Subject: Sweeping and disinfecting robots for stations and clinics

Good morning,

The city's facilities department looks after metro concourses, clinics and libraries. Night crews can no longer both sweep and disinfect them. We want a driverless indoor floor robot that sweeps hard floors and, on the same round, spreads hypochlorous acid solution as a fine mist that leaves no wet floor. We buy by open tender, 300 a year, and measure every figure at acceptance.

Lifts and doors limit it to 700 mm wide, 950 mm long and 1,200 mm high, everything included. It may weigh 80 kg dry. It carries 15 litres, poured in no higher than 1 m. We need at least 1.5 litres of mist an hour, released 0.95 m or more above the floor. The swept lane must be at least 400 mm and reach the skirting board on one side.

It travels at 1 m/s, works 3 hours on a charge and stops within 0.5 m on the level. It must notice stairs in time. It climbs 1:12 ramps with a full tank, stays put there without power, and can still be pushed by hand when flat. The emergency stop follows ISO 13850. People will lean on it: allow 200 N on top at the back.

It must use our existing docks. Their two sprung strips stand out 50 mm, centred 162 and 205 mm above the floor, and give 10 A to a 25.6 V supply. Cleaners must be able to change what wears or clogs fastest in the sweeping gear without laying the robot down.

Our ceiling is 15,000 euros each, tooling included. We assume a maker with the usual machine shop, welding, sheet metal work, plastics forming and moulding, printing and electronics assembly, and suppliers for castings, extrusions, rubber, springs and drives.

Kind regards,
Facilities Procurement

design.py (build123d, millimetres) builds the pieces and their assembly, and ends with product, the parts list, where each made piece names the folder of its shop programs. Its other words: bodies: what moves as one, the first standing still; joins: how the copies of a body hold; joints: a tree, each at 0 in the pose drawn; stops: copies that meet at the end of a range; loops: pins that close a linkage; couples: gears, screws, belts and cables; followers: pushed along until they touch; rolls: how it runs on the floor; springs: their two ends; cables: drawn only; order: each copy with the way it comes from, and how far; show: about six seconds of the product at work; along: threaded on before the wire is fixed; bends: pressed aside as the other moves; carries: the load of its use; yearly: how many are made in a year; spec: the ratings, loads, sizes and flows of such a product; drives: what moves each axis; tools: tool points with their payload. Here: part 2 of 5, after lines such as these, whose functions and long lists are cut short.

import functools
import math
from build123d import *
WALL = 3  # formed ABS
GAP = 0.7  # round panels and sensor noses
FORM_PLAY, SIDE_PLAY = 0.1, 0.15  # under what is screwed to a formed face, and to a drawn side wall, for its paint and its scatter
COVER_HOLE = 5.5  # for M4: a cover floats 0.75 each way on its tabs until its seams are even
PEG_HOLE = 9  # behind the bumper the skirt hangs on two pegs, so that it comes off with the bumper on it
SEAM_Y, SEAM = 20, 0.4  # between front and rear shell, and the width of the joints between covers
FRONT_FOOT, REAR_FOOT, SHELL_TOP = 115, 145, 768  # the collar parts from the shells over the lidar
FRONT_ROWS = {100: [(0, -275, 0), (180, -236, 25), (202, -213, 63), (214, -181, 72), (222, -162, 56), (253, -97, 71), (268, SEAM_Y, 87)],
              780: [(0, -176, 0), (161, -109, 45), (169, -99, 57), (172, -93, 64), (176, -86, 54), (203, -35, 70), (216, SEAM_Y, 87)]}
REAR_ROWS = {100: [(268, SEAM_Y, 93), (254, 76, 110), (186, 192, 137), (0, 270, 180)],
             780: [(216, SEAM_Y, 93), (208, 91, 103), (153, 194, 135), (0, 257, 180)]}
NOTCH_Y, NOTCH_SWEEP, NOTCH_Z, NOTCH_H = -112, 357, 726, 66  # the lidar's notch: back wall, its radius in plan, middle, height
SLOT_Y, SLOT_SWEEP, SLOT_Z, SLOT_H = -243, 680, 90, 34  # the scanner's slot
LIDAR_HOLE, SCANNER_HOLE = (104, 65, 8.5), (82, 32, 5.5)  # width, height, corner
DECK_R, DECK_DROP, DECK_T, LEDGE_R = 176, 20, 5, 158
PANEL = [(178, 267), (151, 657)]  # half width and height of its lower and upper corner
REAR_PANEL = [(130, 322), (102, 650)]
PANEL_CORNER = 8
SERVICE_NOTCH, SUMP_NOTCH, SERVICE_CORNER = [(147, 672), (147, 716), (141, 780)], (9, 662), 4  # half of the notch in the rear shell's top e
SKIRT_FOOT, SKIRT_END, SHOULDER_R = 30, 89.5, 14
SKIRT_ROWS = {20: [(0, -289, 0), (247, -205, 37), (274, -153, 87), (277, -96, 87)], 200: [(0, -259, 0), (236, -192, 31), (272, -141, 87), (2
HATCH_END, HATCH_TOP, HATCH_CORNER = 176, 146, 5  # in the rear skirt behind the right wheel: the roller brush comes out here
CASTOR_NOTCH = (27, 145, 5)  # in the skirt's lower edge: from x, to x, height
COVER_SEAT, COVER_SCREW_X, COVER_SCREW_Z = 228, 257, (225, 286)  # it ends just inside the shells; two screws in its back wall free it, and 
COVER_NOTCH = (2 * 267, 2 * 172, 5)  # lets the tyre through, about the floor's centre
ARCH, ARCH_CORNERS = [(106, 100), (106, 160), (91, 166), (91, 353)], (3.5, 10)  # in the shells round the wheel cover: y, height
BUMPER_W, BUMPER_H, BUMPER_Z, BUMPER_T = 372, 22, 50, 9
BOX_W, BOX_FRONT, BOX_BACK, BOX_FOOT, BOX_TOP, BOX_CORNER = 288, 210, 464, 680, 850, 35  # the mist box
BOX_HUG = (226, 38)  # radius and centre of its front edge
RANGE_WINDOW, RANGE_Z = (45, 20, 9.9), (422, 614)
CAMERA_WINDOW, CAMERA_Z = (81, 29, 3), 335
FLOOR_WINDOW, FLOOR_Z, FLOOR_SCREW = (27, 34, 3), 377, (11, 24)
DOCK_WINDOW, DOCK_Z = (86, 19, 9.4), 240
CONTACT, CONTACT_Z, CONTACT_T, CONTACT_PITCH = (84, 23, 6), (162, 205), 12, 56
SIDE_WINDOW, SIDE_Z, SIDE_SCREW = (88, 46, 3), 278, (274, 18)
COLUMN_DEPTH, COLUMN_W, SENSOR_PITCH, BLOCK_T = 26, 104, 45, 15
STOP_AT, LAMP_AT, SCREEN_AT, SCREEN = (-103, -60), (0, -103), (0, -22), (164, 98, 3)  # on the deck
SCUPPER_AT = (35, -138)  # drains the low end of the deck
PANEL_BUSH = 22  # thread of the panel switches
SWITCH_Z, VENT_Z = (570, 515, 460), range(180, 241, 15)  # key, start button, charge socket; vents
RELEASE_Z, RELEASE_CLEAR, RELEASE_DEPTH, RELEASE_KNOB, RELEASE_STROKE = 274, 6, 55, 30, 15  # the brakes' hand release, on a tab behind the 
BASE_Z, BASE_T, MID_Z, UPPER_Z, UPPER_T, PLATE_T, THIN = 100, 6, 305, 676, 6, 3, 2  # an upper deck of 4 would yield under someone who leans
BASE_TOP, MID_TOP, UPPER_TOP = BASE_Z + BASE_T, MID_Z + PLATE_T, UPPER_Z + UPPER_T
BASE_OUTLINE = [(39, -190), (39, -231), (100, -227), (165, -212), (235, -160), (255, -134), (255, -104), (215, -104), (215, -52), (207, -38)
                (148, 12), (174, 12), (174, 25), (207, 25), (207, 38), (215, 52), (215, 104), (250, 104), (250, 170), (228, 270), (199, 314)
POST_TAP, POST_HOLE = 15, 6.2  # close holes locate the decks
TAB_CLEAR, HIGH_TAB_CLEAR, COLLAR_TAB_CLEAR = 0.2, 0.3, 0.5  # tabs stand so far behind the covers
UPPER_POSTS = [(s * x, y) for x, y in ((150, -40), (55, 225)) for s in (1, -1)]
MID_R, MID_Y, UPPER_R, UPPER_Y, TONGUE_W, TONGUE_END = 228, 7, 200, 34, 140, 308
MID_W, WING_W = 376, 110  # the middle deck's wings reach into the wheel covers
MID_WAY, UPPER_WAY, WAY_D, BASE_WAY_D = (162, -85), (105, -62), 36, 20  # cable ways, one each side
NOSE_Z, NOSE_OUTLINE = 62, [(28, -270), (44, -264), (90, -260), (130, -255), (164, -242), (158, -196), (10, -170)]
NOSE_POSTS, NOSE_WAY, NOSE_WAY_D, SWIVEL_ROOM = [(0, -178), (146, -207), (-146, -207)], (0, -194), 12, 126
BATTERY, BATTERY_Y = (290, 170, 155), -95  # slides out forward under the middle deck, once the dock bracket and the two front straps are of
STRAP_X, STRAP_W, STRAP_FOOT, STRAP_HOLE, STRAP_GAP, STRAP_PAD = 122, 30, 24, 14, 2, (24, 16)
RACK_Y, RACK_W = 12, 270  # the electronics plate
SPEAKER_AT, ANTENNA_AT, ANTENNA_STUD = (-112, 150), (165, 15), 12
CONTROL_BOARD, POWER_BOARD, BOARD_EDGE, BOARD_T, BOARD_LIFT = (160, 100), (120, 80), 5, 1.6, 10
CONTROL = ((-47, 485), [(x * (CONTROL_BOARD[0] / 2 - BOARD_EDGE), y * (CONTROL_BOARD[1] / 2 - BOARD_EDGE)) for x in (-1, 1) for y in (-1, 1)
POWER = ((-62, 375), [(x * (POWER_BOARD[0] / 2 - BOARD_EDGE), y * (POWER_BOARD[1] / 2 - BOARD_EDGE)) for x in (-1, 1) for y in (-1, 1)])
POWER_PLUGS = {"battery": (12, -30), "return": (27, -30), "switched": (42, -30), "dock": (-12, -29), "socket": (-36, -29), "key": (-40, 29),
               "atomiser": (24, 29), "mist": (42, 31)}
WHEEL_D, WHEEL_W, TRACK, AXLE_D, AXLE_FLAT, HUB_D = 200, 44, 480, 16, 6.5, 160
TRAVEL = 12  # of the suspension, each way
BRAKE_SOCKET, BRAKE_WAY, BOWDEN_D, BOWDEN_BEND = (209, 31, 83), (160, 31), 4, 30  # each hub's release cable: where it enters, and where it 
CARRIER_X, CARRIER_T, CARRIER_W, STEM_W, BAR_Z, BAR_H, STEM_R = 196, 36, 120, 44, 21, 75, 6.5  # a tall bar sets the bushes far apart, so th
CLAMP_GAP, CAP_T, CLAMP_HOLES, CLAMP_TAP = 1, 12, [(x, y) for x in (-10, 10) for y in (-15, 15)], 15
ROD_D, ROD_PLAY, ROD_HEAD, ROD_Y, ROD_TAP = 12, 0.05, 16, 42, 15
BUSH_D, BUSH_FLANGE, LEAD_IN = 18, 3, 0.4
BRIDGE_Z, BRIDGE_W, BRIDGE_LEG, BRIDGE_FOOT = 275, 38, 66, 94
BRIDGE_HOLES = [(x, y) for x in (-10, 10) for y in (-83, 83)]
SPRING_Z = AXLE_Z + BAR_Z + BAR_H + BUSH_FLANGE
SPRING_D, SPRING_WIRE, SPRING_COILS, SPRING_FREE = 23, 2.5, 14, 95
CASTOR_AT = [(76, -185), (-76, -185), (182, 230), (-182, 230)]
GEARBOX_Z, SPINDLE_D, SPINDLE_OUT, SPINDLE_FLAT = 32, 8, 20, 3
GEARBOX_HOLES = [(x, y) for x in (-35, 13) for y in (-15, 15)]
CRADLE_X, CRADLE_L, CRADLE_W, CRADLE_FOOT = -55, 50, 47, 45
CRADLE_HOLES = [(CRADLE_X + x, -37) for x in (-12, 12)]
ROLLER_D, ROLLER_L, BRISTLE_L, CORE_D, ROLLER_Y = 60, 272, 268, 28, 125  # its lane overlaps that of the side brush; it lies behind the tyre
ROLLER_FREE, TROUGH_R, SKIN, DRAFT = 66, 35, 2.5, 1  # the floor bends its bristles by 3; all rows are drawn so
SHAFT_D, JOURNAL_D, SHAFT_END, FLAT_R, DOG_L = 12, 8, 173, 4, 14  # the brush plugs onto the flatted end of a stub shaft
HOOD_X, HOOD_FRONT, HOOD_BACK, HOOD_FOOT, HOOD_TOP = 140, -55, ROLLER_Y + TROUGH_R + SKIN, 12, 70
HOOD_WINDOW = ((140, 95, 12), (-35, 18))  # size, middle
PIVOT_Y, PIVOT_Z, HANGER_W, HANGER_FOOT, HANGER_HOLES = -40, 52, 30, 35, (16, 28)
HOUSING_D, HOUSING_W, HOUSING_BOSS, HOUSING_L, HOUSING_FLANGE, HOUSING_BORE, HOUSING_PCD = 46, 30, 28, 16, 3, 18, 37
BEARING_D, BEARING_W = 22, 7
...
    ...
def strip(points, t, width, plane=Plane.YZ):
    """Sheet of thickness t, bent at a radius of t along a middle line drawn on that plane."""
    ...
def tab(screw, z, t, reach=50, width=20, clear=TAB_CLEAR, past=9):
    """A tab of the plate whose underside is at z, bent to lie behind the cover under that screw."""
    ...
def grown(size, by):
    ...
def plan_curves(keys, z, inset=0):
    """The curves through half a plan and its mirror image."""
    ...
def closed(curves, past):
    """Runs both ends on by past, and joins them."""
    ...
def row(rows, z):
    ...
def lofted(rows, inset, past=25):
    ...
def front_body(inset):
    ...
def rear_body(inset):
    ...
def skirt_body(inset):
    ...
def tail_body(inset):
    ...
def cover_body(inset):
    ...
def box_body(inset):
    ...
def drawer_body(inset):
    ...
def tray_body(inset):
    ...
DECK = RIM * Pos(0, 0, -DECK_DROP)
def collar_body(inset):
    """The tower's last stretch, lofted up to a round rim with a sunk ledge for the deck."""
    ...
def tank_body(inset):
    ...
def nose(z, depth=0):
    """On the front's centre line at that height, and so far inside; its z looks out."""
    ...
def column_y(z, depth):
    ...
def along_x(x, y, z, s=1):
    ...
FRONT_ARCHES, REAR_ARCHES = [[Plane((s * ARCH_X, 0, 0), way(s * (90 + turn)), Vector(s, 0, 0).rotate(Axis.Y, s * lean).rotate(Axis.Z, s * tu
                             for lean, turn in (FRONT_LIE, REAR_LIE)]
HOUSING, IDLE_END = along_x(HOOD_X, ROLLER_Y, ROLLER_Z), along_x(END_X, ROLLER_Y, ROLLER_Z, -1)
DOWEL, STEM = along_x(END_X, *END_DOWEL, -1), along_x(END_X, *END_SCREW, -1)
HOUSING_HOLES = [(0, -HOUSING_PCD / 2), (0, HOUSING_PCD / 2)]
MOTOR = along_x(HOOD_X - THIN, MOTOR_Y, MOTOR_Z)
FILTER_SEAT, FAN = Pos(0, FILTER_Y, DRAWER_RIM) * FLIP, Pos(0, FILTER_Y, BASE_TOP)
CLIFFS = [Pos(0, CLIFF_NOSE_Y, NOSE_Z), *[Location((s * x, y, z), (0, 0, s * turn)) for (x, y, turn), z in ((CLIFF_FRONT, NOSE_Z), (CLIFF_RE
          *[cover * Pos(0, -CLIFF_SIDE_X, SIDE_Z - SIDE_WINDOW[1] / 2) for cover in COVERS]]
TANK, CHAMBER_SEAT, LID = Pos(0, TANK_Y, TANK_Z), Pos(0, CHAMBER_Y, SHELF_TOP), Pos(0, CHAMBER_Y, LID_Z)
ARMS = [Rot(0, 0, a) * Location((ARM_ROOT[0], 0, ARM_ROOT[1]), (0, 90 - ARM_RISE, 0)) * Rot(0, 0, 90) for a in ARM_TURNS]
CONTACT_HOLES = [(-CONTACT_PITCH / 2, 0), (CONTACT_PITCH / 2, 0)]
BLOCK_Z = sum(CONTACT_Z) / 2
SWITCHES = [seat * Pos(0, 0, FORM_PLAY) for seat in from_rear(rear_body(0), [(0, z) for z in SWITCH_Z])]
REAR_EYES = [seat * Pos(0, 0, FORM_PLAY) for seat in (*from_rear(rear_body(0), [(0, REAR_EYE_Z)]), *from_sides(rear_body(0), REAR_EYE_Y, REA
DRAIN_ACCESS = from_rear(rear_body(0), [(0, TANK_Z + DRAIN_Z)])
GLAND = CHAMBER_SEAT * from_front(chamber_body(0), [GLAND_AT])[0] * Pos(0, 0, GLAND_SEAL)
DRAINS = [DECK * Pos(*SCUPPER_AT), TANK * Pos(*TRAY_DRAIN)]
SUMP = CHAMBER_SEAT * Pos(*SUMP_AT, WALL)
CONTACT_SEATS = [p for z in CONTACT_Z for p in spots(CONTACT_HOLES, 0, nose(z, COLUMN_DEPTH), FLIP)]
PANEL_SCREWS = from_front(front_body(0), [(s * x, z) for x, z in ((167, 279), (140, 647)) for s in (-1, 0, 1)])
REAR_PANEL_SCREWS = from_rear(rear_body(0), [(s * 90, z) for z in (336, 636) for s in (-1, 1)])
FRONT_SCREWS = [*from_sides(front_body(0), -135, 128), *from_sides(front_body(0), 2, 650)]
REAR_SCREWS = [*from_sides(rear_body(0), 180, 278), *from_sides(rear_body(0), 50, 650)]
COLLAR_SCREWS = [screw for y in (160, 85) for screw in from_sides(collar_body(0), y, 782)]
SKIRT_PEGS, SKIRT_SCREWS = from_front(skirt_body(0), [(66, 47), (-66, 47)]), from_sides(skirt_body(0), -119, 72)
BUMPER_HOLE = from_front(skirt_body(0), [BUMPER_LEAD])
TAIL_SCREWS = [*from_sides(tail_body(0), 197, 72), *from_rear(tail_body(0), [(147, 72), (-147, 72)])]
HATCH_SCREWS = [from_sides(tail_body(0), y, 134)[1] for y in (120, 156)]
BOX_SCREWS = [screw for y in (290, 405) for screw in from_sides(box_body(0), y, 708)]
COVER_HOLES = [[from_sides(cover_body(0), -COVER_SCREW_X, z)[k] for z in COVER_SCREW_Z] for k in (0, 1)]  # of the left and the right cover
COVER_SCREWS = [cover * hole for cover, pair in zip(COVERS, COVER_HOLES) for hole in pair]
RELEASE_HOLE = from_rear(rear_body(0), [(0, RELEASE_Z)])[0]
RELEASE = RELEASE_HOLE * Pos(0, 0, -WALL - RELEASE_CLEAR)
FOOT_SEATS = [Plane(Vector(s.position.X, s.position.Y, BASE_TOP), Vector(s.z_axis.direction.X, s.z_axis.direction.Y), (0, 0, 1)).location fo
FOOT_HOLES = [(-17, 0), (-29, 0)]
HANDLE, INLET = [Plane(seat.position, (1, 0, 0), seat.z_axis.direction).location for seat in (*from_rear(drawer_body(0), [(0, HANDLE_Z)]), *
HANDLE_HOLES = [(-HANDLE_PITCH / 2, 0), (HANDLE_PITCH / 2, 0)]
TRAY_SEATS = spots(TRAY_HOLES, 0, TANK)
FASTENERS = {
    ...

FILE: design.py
    "Fitting nut": ("back nut M10 x 1, PP", [*spots([FLOAT_AT, OVERFILL_AT], LID_T, LID), *spots([FEED_AT], 0, LID, FLIP)]),
    "Gland nut": ("back nut M12 x 1.5, nylon", [seat * Pos(0, 0, -wall) * FLIP for seat, wall in ((GLAND, WALL + GLAND_SEAL), (DRAINS[0], DECK_T), (DRAINS[1], WALL))]),
    "Blower screw": ("ISO7380 M3x20", spots(BLOWER_HOLES, LID_T + BLOWER_H, LID)),
    "Cover screw": ("ISO7380 M4x8", [screw * Pos(0, 0, SIDE_PLAY) for screw in COVER_SCREWS]),
    "Front shell screw": ("ISO7380 M4x8", FRONT_SCREWS),
    "Rear shell screw": ("ISO7380 M4x8", REAR_SCREWS),
    "Collar screw": ("ISO7380 M4x8", COLLAR_SCREWS),
    "Skirt screw": ("ISO7380 M4x8", SKIRT_SCREWS),
    "Skirt peg": ("ISO4762 M4x5", [peg * Pos(0, 0, -WALL - TAB_CLEAR) for peg in SKIRT_PEGS]),
    "Rear skirt screw": ("ISO7380 M4x8", TAIL_SCREWS),
    "Box washer": ("sealing washer 4.2 x 9 x 1, EPDM", BOX_SCREWS),
    "Box screw": ("ISO7380 M4x8", [screw * Pos(0, 0, 1) for screw in BOX_SCREWS]),
    "Panel screw": ("ISO7380 M4x8", PANEL_SCREWS),
    "Rear panel screw": ("ISO7380 M4x8", REAR_PANEL_SCREWS),
}


def seats(*names):
    return [place for name in names for place in FASTENERS[name][1]]


# Sheet of 2 and 3 is too thin for a thread, and gets rivet bushes: the copy, its kind of bush, how far under their seats its sheet begins, and the screws.
RIVETED = [
    ("Middle deck-1", "Deck bush", THIN, [*seats("Rack foot screw"), *seats("Clevis screw")[2:]]),
    ("Middle deck-1", "Deck bush", WALL, TRAY_SEATS),
    ("Middle deck-1", "Deck bush", 3, seats("Second contactor screw")),
    ("Middle deck-1", "Deck bush", WALL + TAB_CLEAR, [*PANEL_SCREWS[:3], *REAR_PANEL_SCREWS[:2], *REAR_SCREWS[:2], *COVER_SCREWS]),
    ("Mist shelf-1", "Deck bush", 3, [*seats("Pump screw"), *BOX_SCREWS]),
    ("Mist shelf-1", "Deck bush", 0, seats("Chamber standoff")),
    *[(f"Shell foot-{k + 1}", "Sheet bush", WALL + TAB_CLEAR, [screw]) for k, screw in enumerate(FRONT_SCREWS[:2])],
    ("Nose plate-1", "Sheet bush", WALL + TAB_CLEAR, SKIRT_PEGS),
    ("Nose plate-1", "Small bush", 3, seats("Cliff screw")[:6]),
    ("Sensor column-1", "Sheet bush", 2 * PLATE_T, seats("Column foot screw")),
    ("Sensor column-1", "Sheet bush", UPPER_T, seats("Column head screw")),
    ("Electronics plate-1", "Sheet bush", UPPER_T, seats("Rack head screw")),
    ("Electronics plate-1", "Sheet bush", 3, seats("Unit screw")),
    ("Electronics plate-1", "Small bush", 0, seats("Board standoff")),
    ("Roller hood-1", "Sheet bush", THIN, seats("Clevis screw")[:2]),
    ("Roller hood-1", "Small bush", HOUSING_FLANGE, seats("Housing screw", "Guard screw")),
]


def rivet_bushes(name, d, sheet):
    return f"rivet bush M{d} x {sheet}, serrated", [screw * Pos(0, 0, -depth - sheet) * FLIP for _, kind, depth, screws in RIVETED if kind == name for screw in screws]


def riveted(host):
    """The screws for which that piece has bushes."""
    return [screw for copy, _, _, screws in RIVETED if copy.startswith(host) for screw in screws]


FASTENERS |= {
    "Deck bush": rivet_bushes("Deck bush", 4, PLATE_T),
    "Sheet bush": rivet_bushes("Sheet bush", 4, THIN),
    "Small bush": rivet_bushes("Small bush", 3, THIN),
}


# ================================================================ covers: vacuum formed, then routed
ALL = (-500, 500)
VENT = (120, 7, 3.4)
FACING = Plane.XZ  # x and z as seen from the front; offsets run toward -y


def panel_outline(corners, by):
    (low_x, low), (high_x, high) = corners
    return both([(low_x + by, low - by), (high_x + by, high + by)])


def shoulder_outline(rows, heights, ends):
    """Where a skirt is cut away round the tower: each point of the plan is taken at the height at which the skirt meets it."""
    return plan_curves([row(rows, z)[i] for i, z in enumerate(heights)], 0, -ends)


def wheel_arches(planes):
    for plane in planes:
        with BuildSketch(plane.offset(-60)) as outline:
            Polygon(*both(ARCH), align=None)
            fillet(outline.vertices().group_by(Axis.Y)[-1], ARCH_CORNERS[1])
            fillet(outline.vertices().filter_by_position(Axis.Y, 0, ARCH[2][1] + 1), ARCH_CORNERS[0])
        extrude(outline.sketch, 160, dir=plane.z_dir, mode=CUT)


def make_front_shell():
    with BuildPart() as shell:
        add(front_body(0))
        block(ALL, (-500, SEAM_Y - SEAM / 2), (FRONT_FOOT, SHELL_TOP - SEAM), KEEP)
        add(front_body(WALL), mode=CUT)
        prism(panel_outline(PANEL, GAP), 0, 400, CUT, PANEL_CORNER + GAP, FACING)
        pad(LIDAR_HOLE, 0, 400, CUT, (0, NOTCH_Z), FACING)
        pad(grown(DOCK_WINDOW, GAP), 0, 400, CUT, (0, DOCK_Z), FACING)
        for z in CONTACT_Z:
            pad(grown(CONTACT, GAP), 0, 400, CUT, (0, z), FACING)
        wheel_arches(FRONT_ARCHES)
        holes(FRONT_SCREWS, COVER_HOLE)
    return shell.part


def service_outline():
    (half, foot), edge = SUMP_NOTCH, SERVICE_NOTCH[0][1]
    return [*both(SERVICE_NOTCH), *[(SUMP_AT[0] + x, z) for x, z in both([(-half, edge), (-half, foot)])]]


def make_rear_shell():
    with BuildPart() as shell:
        add(rear_body(0))
        block(ALL, (SEAM_Y + SEAM / 2, 500), (REAR_FOOT, SHELL_TOP - SEAM), KEEP)
        add(rear_body(WALL), mode=CUT)
        prism(panel_outline(REAR_PANEL, GAP), -400, 0, CUT, PANEL_CORNER + GAP, FACING)
        prism(service_outline(), -400, 0, CUT, SERVICE_CORNER, FACING)
        for z in VENT_Z:
            pad(VENT, -400, 0, CUT, (0, z), FACING)
        wheel_arches(REAR_ARCHES)
        holes(REAR_SCREWS, COVER_HOLE)
        holes(REAR_EYES[1:], PANEL_BUSH + 0.3)
        holes([RELEASE_HOLE], RELEASE_KNOB + 2)
    return shell.part


PANEL_WINDOWS = [(RANGE_WINDOW, RANGE_Z[0]), (RANGE_WINDOW, RANGE_Z[1]), (CAMERA_WINDOW, CAMERA_Z), (FLOOR_WINDOW, FLOOR_Z)]


def make_front_panel():
    with BuildPart() as panel:
        add(front_body(0))
        prism(panel_outline(PANEL, 0), 0, 400, KEEP, PANEL_CORNER, FACING)
        add(front_body(WALL), mode=CUT)
        for window, z in PANEL_WINDOWS:
            pad(grown(window, GAP), 0, 400, CUT, (0, z), FACING)
        holes(PANEL_SCREWS, COVER_HOLE)
        holes(seats("Window screw"), CLEAR[3])
    return panel.part


def make_rear_panel():
    with BuildPart() as panel:
        add(rear_body(0))
        prism(panel_outline(REAR_PANEL, 0), -400, 0, KEEP, PANEL_CORNER, FACING)
        add(rear_body(WALL), mode=CUT)
        holes([*SWITCHES, REAR_EYES[0]], PANEL_BUSH + 0.3)
        holes(DRAIN_ACCESS, NUT_ROOM)  # a hose reaches the tank's drain
        holes(REAR_PANEL_SCREWS, COVER_HOLE)
    return panel.part


def make_collar():
    with BuildPart() as collar:
        add(collar_body(0))
        block(ALL, ALL, (SHELL_TOP, 1000), KEEP)
        add(collar_body(WALL), mode=CUT)
        with Locations(DECK.position):
            Cylinder(LEDGE_R, 50, mode=CUT)
        holes(COLLAR_SCREWS, COVER_HOLE)
    return collar.part


SKIRT_CUT = FRONT_FOOT - 0.5  # the shell's lower edge stands over this
SKIRT_HEIGHTS, TAIL_HEIGHTS = (FRONT_FOOT, FRONT_FOOT, FRONT_FOOT, 136, 142, 166, 175), (175, 172, 164, 157)


SKIRT_LIP = 186  # the shoulders begin here
NOTCHES = [((CASTOR_NOTCH[1] - CASTOR_NOTCH[0], 30, 5), (s * sum(CASTOR_NOTCH[:2]) / 2, SKIRT_FOOT + CASTOR_NOTCH[2] - 15)) for s in (1, -1)]


def skirt_opening():
    with BuildSketch() as opening:
        add(Face(closed(shoulder_outline(FRONT_ROWS, SKIRT_HEIGHTS, GAP), 10)))
        with Locations((0, -250)):
            Rectangle(2 * SKIRT_LIP, 100)
    return opening.face()


def make_front_skirt():
    with BuildPart() as skirt:
        add(skirt_body(0))
        block(ALL, (-500, -SKIRT_END), (SKIRT_FOOT, 500), KEEP)
        add(skirt_body(WALL), mode=CUT)
        extrude(Pos(0, 0, SKIRT_CUT) * skirt_opening(), 100, dir=(0, 0, 1), mode=CUT)
        pad(SCANNER_HOLE, 0, 400, CUT, (0, SLOT_Z), FACING)
        for size, at in NOTCHES:
            pad(size, 0, 400, CUT, at, FACING)
        holes([*SKIRT_SCREWS, *BUMPER_HOLE], COVER_HOLE)
        holes(SKIRT_PEGS, PEG_HOLE)
    return skirt.part


DRAWER_HOLE = (2 * (DRAWER_FLANGE + RAIL_FLARE[0]), 2 * (BASE_Z + 4), 5)
HATCH = (2 * HATCH_END, 2 * HATCH_TOP, HATCH_CORNER)  # about the floor under the axle


def make_rear_skirt():
    with BuildPart() as skirt:
        add(tail_body(0))
        block(ALL, (SKIRT_END, 500), (SKIRT_FOOT, 500), KEEP)
        add(tail_body(WALL), mode=CUT)
        with BuildSketch(Plane.XY.offset(REAR_FOOT - 5)):
            add(Face(closed(shoulder_outline(REAR_ROWS, TAIL_HEIGHTS, GAP), 10)))
        extrude(amount=100, dir=(0, 0, 1), mode=CUT)
        pad(DRAWER_HOLE, -400, 0, CUT, plane=FACING)
        pad(grown(HATCH, GAP), -400, 0, CUT, plane=Plane.YZ)
        holes(TAIL_SCREWS, COVER_HOLE)
    return skirt.part


def make_brush_hatch():
    with BuildPart() as hatch:
        add(tail_body(0))
        block(ALL, (SKIRT_END, 500), (SKIRT_FOOT, 500), KEEP)
        pad(HATCH, -400, 0, KEEP, plane=Plane.YZ)
        add(tail_body(WALL), mode=CUT)
        holes(HATCH_SCREWS, COVER_HOLE)
    return hatch.part


def make_wheel_cover():
    with BuildPart() as cover:
        add(cover_body(0))
        block(ALL, (-500, -COVER_SEAT), (SKIRT_FOOT, 500), KEEP)
        add(cover_body(WALL), mode=CUT)
        pad(COVER_NOTCH, -200, 200, CUT, plane=Plane.YZ)
        pad(grown(SIDE_WINDOW, GAP), 250, 400, CUT, (0, SIDE_Z), FACING)
        holes(COVER_HOLES[0], COVER_HOLE)
    return cover.part


def make_right_wheel_cover():
    return mirror(make_wheel_cover(), Plane.YZ)


BOX_VENT, HUG_DEPTH = (60, 7, 3.4), 15
BOX_VENTS = [(x, y) for x in (-85, 85) for y in (275, 290, 305)]


def make_mist_box():
    with BuildPart() as box:
        add(box_body(0))
        block(ALL, (BOX_FRONT, 600), (BOX_FOOT, 1000), KEEP)
        add(box_body(WALL), mode=CUT)
        with Locations((0, BOX_HUG[1], BOX_TOP)):
            Cylinder(BOX_HUG[0], 2 * HUG_DEPTH, mode=CUT)
        with Locations((0, MAST_Y, BOX_TOP)):
            Cylinder(MAST_D / 2 + GAP, 20, mode=CUT)
        for vent in BOX_VENTS:
            pad(BOX_VENT, BOX_TOP - 10, BOX_TOP + 10, CUT, vent)
        holes(BOX_SCREWS, COVER_HOLE)
    return box.part


FILLER_AT, FILLER_D = (0, 80.5), 90


def make_deck():
    with BuildPart() as deck:
        Cylinder(DECK_R, DECK_T, align=DOWN)
        holes(spots([STOP_AT, LAMP_AT], 0), PANEL_BUSH + 0.3)
        holes([Pos(*FILLER_AT)], FILLER_D)
        holes([Pos(*SCUPPER_AT)], BULKHEAD_HOLE)
        pad(grown(SCREEN, 0.3), -5, 5, CUT, SCREEN_AT)
    return deck.part


def make_bumper():
    """A rubber switch edge, hollow behind, stuck round the skirt."""
    with BuildPart() as bumper:
        add(lofted(SKIRT_ROWS, -BUMPER_T))
        pad((BUMPER_W, BUMPER_H, 2), 150, 400, KEEP, (0, BUMPER_Z), FACING)
        add(lofted(SKIRT_ROWS, 0), mode=CUT)
        with BuildPart(mode=CUT):
            add(lofted(SKIRT_ROWS, -4))
            pad((BUMPER_W - 12, 10, 2), 150, 400, KEEP, (0, BUMPER_Z - 3), FACING)
    return bumper.part


SPIGOT_R, GROOVE_W, HUB_BORES, HUB_ROOF, HUB_PASSAGE, ARM_PLAY = MAST_SEAT / 2 - 0.15, 3.5, (48, 32), 4, 15, 0.1
HUB_EDGE = 3


def make_nozzle_hub():
    r, (wide, narrow), roof = SPIGOT_R, [d / 2 for d in HUB_BORES], HEAD_H - HUB_ROOF
    grooves = [(radius, z + s * GROOVE_W / 2) for z in SEAL_Z[::-1] for radius, s in ((r, -1), (GROOVE_D / 2, -1), (GROOVE_D / 2, 1), (r, 1))]
    with BuildPart() as hub:
        turned([(wide, -SPIGOT_L), (r - 1, -SPIGOT_L), (r, 2 - SPIGOT_L), *grooves, (r, 0), (MAST_D / 2, 0), (MAST_D / 2, HEAD_H), (0, HEAD_H), (0, roof), (narrow, roof), (narrow, 0), (wide, narrow - wide)])
        fillet(hub.edges().group_by(Axis.Z)[-1], HUB_EDGE)
        for arm in ARMS:
            pad(grown(ARM, ARM_PLAY), 0, 40, CUT, plane=Plane(arm))
            pad(grown(ARM, -ARM_WALL), -HUB_PASSAGE, 1, CUT, plane=Plane(arm))
    return hub.part


def make_nozzle_arm():
    with BuildPart() as arm:
        pad(ARM, 0, ARM_L)
        pad(grown(ARM, -ARM_WALL), 0, ARM_L, CUT)
    return arm.part


MAST_FOOT = LID_TOP + SOCKET_SEAT
MAST_L = MAST_TOP - MAST_FOOT


def make_mast():
    end = [(MAST_BORE / 2, MAST_SEAT_L), (MAST_SEAT / 2, MAST_SEAT_L), (MAST_SEAT / 2, MAST_LEAD[1]), (MAST_SEAT / 2 + MAST_LEAD[0], 0), (MAST_D / 2, 0)]
    with BuildPart() as mast:
        turned([*end, *[(r, MAST_L - z) for r, z in end[::-1]]])
    return mast.part


# ================================================================ frame
def make_base_plate():
    with BuildPart() as plate:
        prism(both(BASE_OUTLINE), BASE_Z, BASE_TOP, corner=4)
        pad(LIFT_WINDOW, BASE_Z, BASE_TOP, CUT, (LIFT_X, LIFT_Y - 3))
        for screw in (*SKIRT_SCREWS, *TAIL_SCREWS, *HATCH_SCREWS):
            tab(screw, BASE_Z, BASE_T, 40, clear=0.25)
        with BuildSketch(Plane(FAN)):
            with GridLocations(GRILLE_PITCH, 0, GRILLE_SLOTS, 1):
                SlotOverall(FAN_INLET, GRILLE_SLOT, rotation=90)
        extrude(amount=-BASE_T, mode=CUT)
        holes(spots(both([MID_WAY, BRAKE_WAY]), BASE_TOP), BASE_WAY_D)
        holes([Pos(*SPILL_AT, BASE_TOP), *[cliff * FLIP for cliff in CLIFFS[3:5]]], HOSE_D + 2)
        holes(seats("Lower post foot screw"), POST_HOLE)
        holes(seats("Rod foot screw"), CLEAR[6])
        holes(seats("Castor screw", "Bridge screw"), 6)
        holes(seats("Catch nut"), BALL_PLUNGER_D)
        holes(seats("Strap screw"), 5)
        holes([*seats("Cradle screw", "Hanger screw", "Drawer stop", "Foot screw", "Speaker screw"), *spots(FAN_HOLES, 0, FAN), *spots(NOSE_POSTS, BASE_TOP), *SKIRT_SCREWS, *TAIL_SCREWS, *HATCH_SCREWS], 4)
        holes(seats("Rail screw"), 4, RAIL_H + BASE_T)
        holes(seats("Cliff screw")[6:10], 3)
    return plate.part

def make_middle_deck():
    with BuildPart() as deck:
        with BuildSketch(Plane.XY.offset(MID_Z)):
            with Locations((0, MID_Y)):
                Circle(MID_R)
            Rectangle(MID_W, 600, mode=KEEP)
            RectangleRounded(2 * (SIDE_SCREW[0] + 12), WING_W, 6)  # carries the side sensors and the wheel covers
            with Locations((0, UPPER_POSTS[2][1] - 10)):
                RectangleRounded(TONGUE_W, 46, 4)
            with Locations((0, -115)):
                RectangleRounded(130, 110, 15, mode=CUT)  # over the battery's terminals
        extrude(amount=PLATE_T)
        for screw in (*PANEL_SCREWS[:3], *REAR_PANEL_SCREWS[:2], *REAR_SCREWS[:2]):
            tab(screw, MID_Z, PLATE_T, 60, 18)
        for screw in COVER_SCREWS[::2]:
            tab(screw, MID_Z, PLATE_T, 40, 22)
        tab(RELEASE_HOLE, MID_Z, PLATE_T, 40, 40, RELEASE_CLEAR, 20)
        holes([RELEASE], PANEL_BUSH + 0.3)
        holes(spots(both([MID_WAY]), MID_TOP), WAY_D)
        holes([DRAINS[1]], NUT_ROOM)
        holes(seats("Lower post head screw", "Upper post foot screw"), POST_HOLE)
        holes(seats("Column foot screw"), CLEAR[4])
        holes(seats("Side sensor screw"), CLEAR[3])
        holes(riveted("Middle deck"), RIVET_HOLE)
    return deck.part


def make_upper_deck():
    screws = [*PANEL_SCREWS[3:], *REAR_PANEL_SCREWS[2:], *FRONT_SCREWS[2:], *REAR_SCREWS[2:]]
    with BuildPart() as deck:
        with BuildSketch(Plane.XY.offset(UPPER_Z)):
            with Locations((0, UPPER_Y)):
                Circle(UPPER_R)
            with Locations((0, TONGUE_END - 60)):
                RectangleRounded(TONGUE_W, 120, 6)  # carries the mist box
        extrude(amount=UPPER_T)
        for screw in screws:
            tab(screw, UPPER_Z, UPPER_T, 40, 18, HIGH_TAB_CLEAR)
        for screw in COLLAR_SCREWS:
            tab(screw, UPPER_Z, UPPER_T, 40, 18, COLLAR_TAB_CLEAR)
        pad(grown((*TANK_UPPER, TANK_CORNER), TANK_PLAY), UPPER_Z, UPPER_TOP, CUT, (0, TANK_Y))
        holes(spots(both([UPPER_WAY]), UPPER_TOP), WAY_D)
        holes([Pos(*DECK_HOSE_AT, UPPER_TOP)], HOSE_D + 4)
        holes(seats("Upper post head screw"), POST_HOLE)
        holes(seats("Column head screw", "Rack head screw", "Lidar screw"), CLEAR[4])
        holes(spots(both([ANTENNA_AT]), UPPER_TOP), CLEAR[6])
        holes(seats("Shelf screw"), CLEAR[5])
        holes(seats("Pump screw"), RIVET_D + 2, 15)  # clears their bushes
        holes([*screws, *COLLAR_SCREWS], 4)
    return deck.part


POST_SIDE = [(10, -10), (10, -3), (8.2, -3), (8.2, -5.5), (6.7, -5.5), (4.2, -3), (4.2, 3), (6.7, 5.5), (8.2, 5.5), (8.2, 3), (10, 3)]  # 20 x 20 profile, slot 6
POST_SECTION = [tuple(round(v, 3) for v in way(a) * x + way(a + 90) * y)[:2] for a in (0, 90, 180, 270) for x, y in POST_SIDE]
POST_CORE, LOWER_POST_L, UPPER_POST_L = 5, MID_Z - BASE_TOP, UPPER_Z - MID_TOP


def post(length):
    with BuildPart() as profile:
        prism(POST_SECTION, 0, length)
        Cylinder(POST_CORE / 2, length, align=UP, mode=CUT)
        holes([FLIP, Pos(0, 0, length)], 6, POST_TAP)
    return profile.part


def make_lower_post():
    return post(LOWER_POST_L)


def make_upper_post():
    return post(UPPER_POST_L)


def within(frame, places):
    """Those places as a piece at that frame sees them."""
    return [frame.inverse() * place for place in places]


def make_shell_foot():
    screw = within(FOOT_SEATS[0], FRONT_SCREWS[:1])[0]
    with BuildPart() as foot:
        tab(screw, 0, THIN, 33, 18)
        holes(spots(FOOT_HOLES, THIN), CLEAR[4])
        holes([screw], RIVET_HOLE)
    return foot.part


def make_nose_plate():
    with BuildPart() as plate:
        prism(both(NOSE_OUTLINE), NOSE_Z, NOSE_Z + THIN, corner=3)
        for peg in SKIRT_PEGS:
            tab(peg, NOSE_Z, THIN, 16, 18)
        holes(spots(CASTOR_AT[:2], NOSE_Z + THIN), SWIVEL_ROOM)
        holes(spots([NOSE_WAY], NOSE_Z + THIN), NOSE_WAY_D)
        holes(seats("Nose screw"), CLEAR[4])
        holes(seats("Scanner screw"), CLEAR[3])
        holes(riveted("Nose plate"), RIVET_HOLE)
    return plate.part


def make_battery_tray():
    side, ear = BATTERY[0] / 2 + 2 + THIN / 2, BATTERY[1] / 2 + STRAP_FOOT
    with BuildPart() as tray:
        strip([(-side, 25), (-side, THIN / 2), (side, THIN / 2), (side, 25)], THIN, BATTERY[1] - 10, Plane.XZ)
        for s in (1, -1):
            pad((STRAP_W, 2 * ear, 3), 0, THIN, at=(s * STRAP_X, 0))
        pad((2 * STRAP_X - STRAP_W, 130, 4), 0, THIN, CUT)
        holes(within(Pos(0, BATTERY_Y, BASE_TOP), seats("Strap screw")), CLEAR[5])
    return tray.part


def make_battery_strap():
    """Stands beside the battery and reaches over its edge."""
    leg, top = 0.5 + THIN / 2, BATTERY[2] + STRAP_GAP + THIN / 2
    with BuildPart() as strap:
        strip([(STRAP_FOOT, THIN / 2), (leg, THIN / 2), (leg, top), (-STRAP_FOOT, top)], THIN, STRAP_W)
        holes([Pos(0, STRAP_HOLE, THIN)], CLEAR[5])
    return strap.part


def make_sensor_column():
    low, high, depth = MID_TOP + THIN / 2, UPPER_Z - THIN / 2, COLUMN_DEPTH + THIN / 2
    with BuildPart() as column:
        strip([(column_y(low, depth) + 28, low), (column_y(low, depth), low), (column_y(high, depth), high), (column_y(high, depth) + 28, high)], THIN, COLUMN_W)
        holes(seats("Sensor screw"), CLEAR[3])
        holes([nose(z, COLUMN_DEPTH) for z in (*RANGE_Z, CAMERA_Z, FLOOR_Z)], 14)  # for their plugs
        holes(riveted("Sensor column"), RIVET_HOLE)
    return column.part


def make_dock_bracket():
    high, low, depth = MID_Z - PLATE_T / 2, CONTACT_Z[0] - 22, COLUMN_DEPTH + PLATE_T / 2
    with BuildPart() as bracket:
        strip([(column_y(high, depth) + 28, high), (column_y(high, depth), high), (column_y(low, depth), low)], PLATE_T, COLUMN_W)
        holes(seats("Column foot screw", "Block screw"), CLEAR[4])
        holes(seats("Dock screw"), CLEAR[3])
        holes([nose(DOCK_Z, COLUMN_DEPTH)], 16)
        for z in CONTACT_Z:
            pad((80, 26, 4), -PLATE_T - 1, 1, CUT, plane=Plane(nose(z, COLUMN_DEPTH)))  # the live screws and their lugs lie clear in these
    return bracket.part


BLOCK, SLEEVE_HOLE = (96, 72, 4), 7.2  # brass sleeves carry the screws' force and the current through it
BLOCK_SEAT = nose(BLOCK_Z, COLUMN_DEPTH)


def make_contact_block():
    with BuildPart() as insulator:
        pad(BLOCK, 0, BLOCK_T)
        holes(within(BLOCK_SEAT, CONTACT_SEATS), SLEEVE_HOLE, BLOCK_T)
        holes(within(BLOCK_SEAT, seats("Block screw")), 4, PLATE_T + BLOCK_T)
    return insulator.part


CONTACT_TAP = 7.5


def make_charging_contact():
    with BuildPart() as contact:
        pad(CONTACT, 0, CONTACT_T)
        holes(spots(CONTACT_HOLES, 0, turn=FLIP), 4, CONTACT_TAP)
    return contact.part


def make_electronics_plate():
    low, high, y = MID_TOP + THIN / 2, UPPER_Z - THIN / 2, RACK_Y + THIN / 2
    with BuildPart() as plate:
        strip([(y + 25, low), (y, low), (y, high), (y - 25, high)], THIN, RACK_W)
        holes(seats("Rack foot screw"), CLEAR[4])
        holes(riveted("Electronics plate"), RIVET_HOLE)
    return plate.part


def board(size, mounts):
    with BuildPart() as bare:
        Box(*size, BOARD_T, align=UP)
        holes(spots(mounts, BOARD_T), 3.2)
    return bare.part


def make_control_board():
    return board(CONTROL_BOARD, CONTROL[1])


def make_power_board():
    with BuildPart() as bare:
        add(board(POWER_BOARD, POWER[1]))
        holes(spots(list(POWER_PLUGS.values())[:3], BOARD_T), 4.3)  # under the screw terminals
    return bare.part


# ================================================================ suspension
def make_wheel_carrier():
    foot = CLAMP_GAP - AXLE_FLAT
    with BuildPart() as carrier:
        with BuildSketch(Plane.YZ) as outline:
            Polygon(*both([(STEM_W / 2, foot), (STEM_W / 2, BAR_Z), (CARRIER_W / 2, BAR_Z), (CARRIER_W / 2, BAR_Z + BAR_H)]), align=None)
            fillet([v for v in outline.vertices() if abs(v.Y - BAR_Z) < 0.1 and abs(v.X) < STEM_W], STEM_R)
            with Locations((0, -AXLE_D)):
                SlotCenterToCenter(2 * AXLE_D, AXLE_D, rotation=90, mode=CUT)  # seat of the motor's axle
        extrude(amount=CARRIER_T / 2, both=True)
        holes(spots([(0, -ROD_Y), (0, ROD_Y)], BAR_Z + BAR_H), BUSH_D, BAR_H)  # H7
        chamfer(carrier.edges().filter_by(GeomType.CIRCLE).group_by(Axis.Z)[-1], LEAD_IN)
        holes(spots(CLAMP_HOLES, foot, turn=FLIP), 6, CLAMP_TAP)
    return carrier.part


def make_axle_cap():
    with BuildPart() as cap:
        pad((CARRIER_T + 2, STEM_W + 2, 3), 0, CAP_T)
        holes(spots(CLAMP_HOLES, CAP_T), CLEAR[6], CAP_T)
    return cap.part


ROD_L, ROD_STOP = BRIDGE_Z - BASE_TOP, SPRING_Z + TRAVEL - BASE_TOP
ROD_PROFILE = [(ROD_D / 2 - 0.5, 0), ((ROD_D - ROD_PLAY) / 2, 0.5), ((ROD_D - ROD_PLAY) / 2, ROD_STOP), (ROD_HEAD / 2, ROD_STOP), (ROD_HEAD / 2, ROD_L - 0.5), (ROD_HEAD / 2 - 0.5, ROD_L)]


def make_guide_rod():
    with BuildPart() as rod:
        turned([(0, 0), *ROD_PROFILE, (0, ROD_L)])
        holes([FLIP, Pos(0, 0, ROD_L)], 6, ROD_TAP)
    return rod.part


def make_suspension_spring():
    with BuildPart() as spring:
        Cylinder(SPRING_D / 2, BRIDGE_Z - SPRING_Z, align=UP)
        Cylinder(SPRING_D / 2 - SPRING_WIRE, BRIDGE_Z - SPRING_Z, align=UP, mode=CUT)
    return spring.part


def make_suspension_bridge():
    leg, low = BRIDGE_LEG + PLATE_T / 2, PLATE_T / 2
    with BuildPart() as bridge:
        strip(both([(-BRIDGE_FOOT, low), (-leg, low), (-leg, ROD_L + low)]), PLATE_T, BRIDGE_W)
        holes([*spots(BRIDGE_HOLES, PLATE_T), *spots([(0, -ROD_Y), (0, ROD_Y)], ROD_L + PLATE_T)], CLEAR[6])
    return bridge.part


# ================================================================ sweeping gear
def make_brush_cradle():
    top, side = BASE_Z - GEARBOX_Z - PLATE_T / 2, (CRADLE_W + PLATE_T) / 2
    with BuildPart() as cradle:
        strip([(-CRADLE_FOOT, top), (-side, top), (-side, -PLATE_T / 2), (0, -PLATE_T / 2)], PLATE_T, CRADLE_L, Plane.YZ.offset(CRADLE_X))
        pad((100, CRADLE_W - 7, 4), -PLATE_T, 0, at=(CRADLE_X - CRADLE_L / 2 + 50, 0))
        holes(spots(GEARBOX_HOLES, 0), CLEAR[4])
        holes(spots(CRADLE_HOLES, top + 1), CLEAR[4])
        holes([Location()], 14)
    return cradle.part


def make_roller_hood():
    side, top = HOOD_X - THIN / 2, HOOD_TOP - THIN / 2
    with BuildPart() as hood:
        strip([(-side, HOOD_FOOT), (-side, top), (side, top), (side, HOOD_FOOT)], THIN, HOOD_BACK - HOOD_FRONT, Plane.XZ.offset(-(HOOD_FRONT + HOOD_BACK) / 2))
        prism([(HOOD_FRONT, HOOD_FOOT), (HOOD_FRONT + 40, HOOD_FOOT), (HOOD_FRONT, HOOD_FOOT + 20)], -200, 200, CUT, plane=Plane.YZ)  # rides up a sill
        pad(HOOD_WINDOW[0], SHROUD_TOP, HOOD_TOP, CUT, HOOD_WINDOW[1])
        block((-200, 2 * THIN + 1 - HOOD_X), (SHROUD_FRONT - 0.5, 500), ALL, CUT)  # here the end cover is the wall
        holes([HOUSING], HOUSING_BORE)
        with BuildSketch(Plane(MOTOR)):
            SlotCenterToCenter(2 * BELT_TAKE_UP, 22.5, rotation=90)
            with Locations(*MOTOR_HOLES):
                SlotCenterToCenter(2 * BELT_TAKE_UP, CLEAR[3], rotation=90)
        extrude(amount=THIN, mode=CUT)
        holes([*[along_x(HOOD_X, PIVOT_Y, PIVOT_Z, s) for s in (1, -1)], *seats("Gauge nut")], 6.2)
        holes(seats("Shroud screw", "Throat screw"), CLEAR[3])
        holes(riveted("Roller hood"), RIVET_HOLE, 6)
    return hood.part


TROUGH_FRONT, TROUGH_BACK, TROUGH_TOP, BOSS_Z = ROLLER_Y - TROUGH_R, ROLLER_Y + TROUGH_R, SHROUD_TOP - SKIN, SHROUD_TOP - SHROUD_BOSS[1]
SHROUD_SECTION = [(SHROUD_FRONT, SHROUD_FOOT), (SHROUD_FRONT, SHROUD_TOP), (HOOD_BACK, SHROUD_TOP), (HOOD_BACK, BOSS_Z), (TROUGH_BACK - SHROUD_BOSS[0], BOSS_Z), (TROUGH_BACK - SHROUD_BOSS[0], TROUGH_TOP),
                  (TROUGH_FRONT + SHROUD_BEVEL, TROUGH_TOP), (TROUGH_FRONT, TROUGH_TOP - SHROUD_BEVEL), (TROUGH_FRONT, SHROUD_FOOT)]


def make_roller_shroud():
    """A trough over the roller, open toward the throat; it leads the brush onto its shaft."""
    with BuildPart() as shroud:
        prism(SHROUD_SECTION, -END_X, SHROUD_END, plane=Plane.YZ)
        holes(spots([*SHROUD_HOLES, *THROAT_HOLES], SHROUD_TOP), 3, SHROUD_TAP)
        holes([DOWEL], DOWEL_D, DOWEL_IN + 1)  # H7
        holes([STEM], STEM_THREAD, STEM_TIP)
    return shroud.part


def on_ramp(points):
    """Points given up the ramp and under its face, as (y, z)."""
    return [tuple(round(v, 3) for v in Vector(RAMP_Y, 0) + way(RAMP_SLOPE) * up + way(RAMP_SLOPE - 90) * under)[:2] for up, under in points]


def flap_bead(play, foot):
    """The flap's T-shaped head, from its foot on the lower side."""
    half = [(FLAP_T / 2 + play, foot), (FLAP_T / 2 + play, FLAP_W + 3 - play), (2 + play, FLAP_W + 3 - play), (2 + play, FLAP_W + 5 + play)]
    return [(up, FLAP_RAIL[1] / 2 + under) for under, up in both(half)]


def throat_body(out):
    """The passage over the ramp, which narrows to the drawer's mouth, or the wall so far outside it."""
    foot, roof = RAMP_Y + out / way(RAMP_SLOPE).Y, THROAT_ROOF + out
    top = foot + roof / math.tan(math.radians(RAMP_SLOPE))
    with BuildPart() as body:
        prism(both([(THROAT_W / 2 + out, RAMP_Y), (THROAT_W / 2 + out, THROAT_Y + 0.5 + out / 2), (MOUTH[0] / 2 + out, THROAT_KNEE + out / 2), (MOUTH[0] / 2 + out, top)]), 0, roof)
        prism([(foot, 0), (top, roof), (foot, roof)], -200, 200, KEEP, plane=Plane.YZ)
    return body.part


def make_roller_throat():
    (long, deep), side, back = FLAP_RAIL, THROAT_W / 2 + SKIN, THROAT_Y + 4
    with BuildPart() as throat:
        add(throat_body(SKIN))
        block(ALL, (THROAT_Y, 500), ALL, KEEP)
        pad((400, 200, 1), -50, MOUTH_GAP, CUT, plane=Plane(INLET))
        pad(grown(MOUTH, MOUTH_RIM), MOUTH_GAP, MOUTH_GAP + SKIN, plane=Plane(INLET))  # carries the seal
        pad(THROAT_FLANGE, THROAT_ROOF + 1, HOOD_TOP + SKIN, at=(0, back - THROAT_FLANGE[1] / 2))
        block(ALL, (0, THROAT_Y), (0, HOOD_TOP), CUT)
        prism(on_ramp([(FLAP_W, -0.01), (FLAP_W + long, -0.01), (FLAP_W + long, deep), (FLAP_W, deep)]), -side, side, plane=Plane.YZ)
        add(throat_body(0), mode=CUT)
        block((-MOUTH[0] / 2, MOUTH[0] / 2), (THROAT_KNEE, 500), (MOUTH_Z - MOUTH[1] / 2 + 2, THROAT_ROOF), CUT)  # the ramp's crest stands over the drawer's sill
        prism(on_ramp(flap_bead(0.2, FLAP_W - 3)), -side, side, CUT, plane=Plane.YZ)
        holes(seats("Throat screw"), CLEAR[3], SKIN)
    return throat.part


FLAP_L = THROAT_W + 2 * SKIN
FLAP_SECTION = on_ramp([*flap_bead(0, FLAP_W - 0.2), (FLAP_W - 0.2, 0), (FLAP_T, 0), (FLAP_T, FLAP_T - 0.1), (FLAP_W - 6, FLAP_T)])


def make_floor_flap():
    """Carries the ramp on down to the floor, like the lip of a dustpan; it folds back over a sill."""
    with BuildPart() as flap:
        prism(FLAP_SECTION, -FLAP_L / 2, FLAP_L / 2, plane=Plane.YZ)
    return flap.part


def make_belt_guard():
    with BuildPart() as guard:
        for inset, mode in ((0, Mode.ADD), (THIN, CUT)):
            with BuildSketch(Plane.YZ.offset(HOOD_X)) as outline:
                Polygon(*GUARD_OUTLINE, align=None)
                fillet(outline.vertices(), 4)
                if inset:
                    offset(amount=-inset)
            extrude(amount=GUARD_DEPTH - inset, mode=mode)
        with Locations(*[along_x(HOOD_X, y, z) for y, z in GUARD_HOLES]):
            Cylinder(5, GUARD_DEPTH, align=UP)
        holes([along_x(HOOD_X + GUARD_DEPTH, y, z) for y, z in GUARD_HOLES], 6.5, GUARD_DEPTH - 3)
        holes(seats("Guard screw"), CLEAR[3])
    return guard.part


def make_end_cover():
    x, back = -END_X - PLATE_T / 2, HOOD_BACK + 1
    with BuildPart() as cover:
        prism([(SHROUD_FRONT, HOOD_FOOT), (back, HOOD_FOOT), (back, SHROUD_TOP), (SHROUD_FRONT + END_BEVEL[0], SHROUD_TOP), (SHROUD_FRONT, SHROUD_TOP - END_BEVEL[1])],
              -END_X - PLATE_T, -END_X, corner=2, plane=Plane.YZ)
        strip([(x, BOSS_Z), (x, PULL_Z), (-PULL_END, PULL_Z)], PLATE_T, PULL_W, Plane.XZ.offset(-PULL_Y))
        fillet(cover.edges().filter_by(Axis.Z).group_by(Axis.X)[0], 10)
        holes([Pos(PULL_W / 2 - PULL_END, PULL_Y, PULL_Z + PLATE_T)], PULL_EYE)
        holes([DOWEL * Pos(0, 0, PLATE_T)], DOWEL_D + 0.2)
        holes([seat * Pos(0, 0, PLATE_T) for seat in (IDLE_END, STEM)], CLEAR[5])
    return cover.part


def make_brush_screw():
    """The end cover's thumb screw; its knurled end lies just behind the hatch."""
    r, (neck, relief) = STEM_THREAD / 2, STEM_RELIEF
    with BuildPart() as screw:
        turned([(0, -STEM_TIP), (r - 0.6, -STEM_TIP), (r, 0.6 - STEM_TIP), (r, -relief), (neck / 2, -relief), (neck / 2, 0), (STEM_D / 2, 0), (STEM_D / 2, STEM_L - 1), (STEM_D / 2 - 1, STEM_L), (0, STEM_L)])
    return screw.part


IDLER_D = JOURNAL_D + 0.008  # m5: its bearing stays on it, and the brush is pushed onto that by hand


def make_idler_pin():
    with BuildPart() as pin:
        turned([(0, 0), (IDLER_COLLAR / 2, 0), (IDLER_COLLAR / 2, IDLER_SEAT), (IDLER_D / 2, IDLER_SEAT), (IDLER_D / 2, IDLER_L - 1), (IDLER_D / 2 - 1, IDLER_L), (0, IDLER_L)])
        holes([FLIP], 5, IDLER_TAP)
    return pin.part


PIVOT_BUSH_D = 12


def make_hood_hanger():
    top = BASE_Z - PIVOT_Z - PLATE_T / 2
    with BuildPart() as hanger:
        strip([(PLATE_T / 2, -13), (PLATE_T / 2, top), (HANGER_FOOT, top)], PLATE_T, HANGER_W - 4, Plane.XZ)
        holes([along_x(PLATE_T, 0, 0)], PIVOT_BUSH_D)  # H7
        holes(spots([(x, 0) for x in HANGER_HOLES], top + 2), CLEAR[4])
    return hanger.part


def make_bearing_housing():
    with BuildPart() as housing:
        turned([(BEARING_D / 2 + 0.3, 0), (HOUSING_D / 2, 0), (HOUSING_D / 2, HOUSING_FLANGE), (HOUSING_BOSS / 2, HOUSING_FLANGE), (HOUSING_BOSS / 2, HOUSING_L),
                (HOUSING_BORE / 2, HOUSING_L), (HOUSING_BORE / 2, 2 * BEARING_W), (BEARING_D / 2, 2 * BEARING_W), (BEARING_D / 2, 0.3)])  # seat H7 for two 608
        block((-HOUSING_W / 2, HOUSING_W / 2), ALL, ALL, KEEP)
        holes(spots(HOUSING_HOLES, HOUSING_FLANGE), CLEAR[3])
    return housing.part


SHAFT_START = ROLLER_L / 2 - DOG_L
BEARING_SEAT, PULLEY_SEAT, SEAT_END = JOURNAL_D + 0.01, JOURNAL_D - 0.02, HOOD_X + 2 * BEARING_W + 1  # m5 in the bearings, a slip fit in the pulley
SHAFT_PROFILE = [(SHAFT_D / 2 - 1, SHAFT_START), (SHAFT_D / 2, SHAFT_START + 1), (SHAFT_D / 2, HOOD_X), (BEARING_SEAT / 2, HOOD_X), (BEARING_SEAT / 2, SEAT_END), (PULLEY_SEAT / 2, SEAT_END + 0.5),
                 (PULLEY_SEAT / 2, SHAFT_END - 0.5), (PULLEY_SEAT / 2 - 0.5, SHAFT_END)]


def make_roller_shaft():
    with BuildPart() as shaft:
        turned([(0, SHAFT_PROFILE[0][1]), *SHAFT_PROFILE, (0, SHAFT_END)])
        block((FLAT_R, SHAFT_D), ALL, (0, SHAFT_START + DOG_L + 1), CUT)
    return shaft.part


def clevis(pin, slot):
    side, top = (CLEVIS_W - THIN) / 2, pin + slot + 8
    with BuildPart() as fork:
        strip([(-side, top), (-side, THIN / 2), (side, THIN / 2), (side, top)], THIN, CLEVIS_L, Plane.XZ)
        with BuildSketch(Plane.YZ):
            with Locations((0, pin + slot / 2)):
                SlotCenterToCenter(slot - 0.6, 6.6, rotation=90) if slot else Circle(3.1)
        extrude(amount=CLEVIS_W, both=True, mode=CUT)
        holes(spots([(-CLEVIS_HOLE, 0), (CLEVIS_HOLE, 0)], THIN), CLEAR[4])
    return fork.part


def make_clevis():
    return clevis(CLEVIS_PIN, 0)


def make_lift_fork():
    return clevis(FORK_PIN, FLOAT)


def make_duct_seal():
    """Four lengths of pile strip, drawn as one frame; they brush over the drawer's wall and the edges of its mouth"""
    with BuildPart() as seal:
        pad(grown(MOUTH, MOUTH_RIM), 0, MOUTH_PILE)
        pad(MOUTH, 0, MOUTH_PILE, CUT)
    return seal.part


def filter_room():
    """The filter's seat, which grips its foam at the far end, and the window beyond it."""
    with BuildPart() as room:
        pad(grown(FILTER, 0.2), 0, FILTER_BOX_H - SKIN, taper=DRAFT)
        fillet(room.edges().group_by(Axis.Z)[-1], 1)
        pad(grown(FILTER, -FILTER_FRAME), FILTER_BOX_H - SKIN, FILTER_BOX_H, taper=DRAFT)
    return room.part


def make_filter_box():
    """Drawn upside down. It is cemented to the drawer's back wall, level with the rim; with the drawer out, the filter lifts out of it by its tabs."""
    with BuildPart() as box:
        pad(grown(FILTER, FILTER_WALL), 0, FILTER_BOX_H, taper=3)
        add(filter_room(), mode=CUT)
    return box.part


def make_dust_drawer():
    """A tub with a mouth in its front wall; the base plate is its lid."""
    wide, long, deep = CATCH_RAMP
    with BuildPart() as drawer:
        add(drawer_body(0))
        prism(both([(DRAWER_FLANGE - DRAWER_TAPER[0], DRAWER_FRONT), (DRAWER_FLANGE, DRAWER_FRONT + DRAWER_TAPER[1]), (DRAWER_FLANGE, DRAWER_BACK)]), 0, DRAWER_RIM, KEEP)
        add(drawer_body(WALL), mode=CUT)
        prism([(DRAWER_FRONT, DRAWER_RIM - deep), (DRAWER_FRONT + long, DRAWER_RIM), (DRAWER_FRONT, DRAWER_RIM)], CATCH_AT[0] - wide / 2, CATCH_AT[0] + wide / 2, CUT, plane=Plane.YZ)
        pad(MOUTH, -DRAWER_Y, 0, CUT, (0, MOUTH_Z), FACING)
        holes([Pos(*CATCH_AT, DRAWER_RIM)], CATCH_HOLE, 5)
        holes(spots(HANDLE_HOLES, 0, HANDLE), CLEAR[4])
    return drawer.part


def make_drawer_seal():
    with BuildPart() as seal:
        pad(DRAWER_SEAL, 0, FOAM_T)
        pad(grown(DRAWER_SEAL, -DRAWER_SEAL_W), 0, FOAM_T, CUT)
    return seal.part


def rail_lead_ins():
    """The ramp under the drawer's rim as (y, z), and the face beside the rim as (x, y), from the end of the rail inward."""
    (out, down, long), end = RAIL_FLARE, RAIL_L / 2
    ramp = [(end, RAIL_LEDGE - down), (end - long * (RAIL_H - RAIL_LEDGE + down) / down, RAIL_H)]
    return ramp, [(2 * out - RAIL_WALL, end), (-RAIL_WALL, end - 2 * long)]


def make_drawer_rail():
    """Flared at both ends, so that one piece serves left and right."""
    ramp, face = rail_lead_ins()
    with BuildPart() as rail:
        block((RAIL_INNER, RAIL_WALL), (-RAIL_L / 2, RAIL_L / 2), (0, RAIL_H))
        prism([(RAIL_INNER, RAIL_L / 2), *face, *[(x, -y) for x, y in face[::-1]], (RAIL_INNER, -RAIL_L / 2)], RAIL_LEDGE, RAIL_H, CUT)
        for s in (1, -1):
            prism([(s * y, z) for y, z in (*ramp, (RAIL_L / 2, RAIL_H))], RAIL_INNER, RAIL_WALL, CUT, plane=Plane.YZ)
        holes(spots([(0, y) for y in RAIL_HOLES], RAIL_H), CLEAR[4], RAIL_H)
    return rail.part


# ================================================================ mist path
LANCE, DRAIN = Pos(LANCE_X, 0, TANK_TOP), Location((0, TANK_LOWER[1] / 2, DRAIN_Z), (-90, 0, 0))
DRAIN_D, NECK_BORE, CAP_THREAD = 12, 64, 70


def make_tank():
    with BuildPart() as tank:
        add(tank_body(0))
        add(tank_body(TANK_WALL), mode=CUT)
        holes([Pos(0, 0, NECK_TOP)], NECK_BORE)
        holes([LANCE], LANCE_HOLE)
        holes([DRAIN], DRAIN_D)
    return tank.part


def make_drip_tray():
    with BuildPart() as tray:
        add(tray_body(0))
        block(ALL, ALL, (0, TRAY_H), KEEP)
        add(tray_body(WALL), mode=CUT)
        holes(spots(TRAY_HOLES, WALL), CLEAR[4])
        holes(spots([TRAY_DRAIN], WALL), BULKHEAD_HOLE)
    return tray.part


def make_mist_shelf():
    with BuildPart() as shelf:
        pad((BOX_W - 32, BOX_BACK - 268 - 8, 20), UPPER_TOP, SHELF_TOP, at=(0, (BOX_BACK + 260) / 2))
        pad((TONGUE_W, 80, 4), UPPER_TOP, SHELF_TOP, at=(0, SHELF_FRONT + 40))  # doubles the deck's tongue
        for screw in BOX_SCREWS:
            tab(screw, UPPER_TOP, PLATE_T, 30, 18, 0)
        holes(seats("Shelf screw"), CLEAR[5])
        holes(seats("Atomiser screw"), CLEAR[4])
        holes([SUMP], NUT_ROOM)
        holes(seats("Upper post head screw")[2:], CLEAR[6])
        holes(riveted("Mist shelf"), RIVET_HOLE)
    return shelf.part
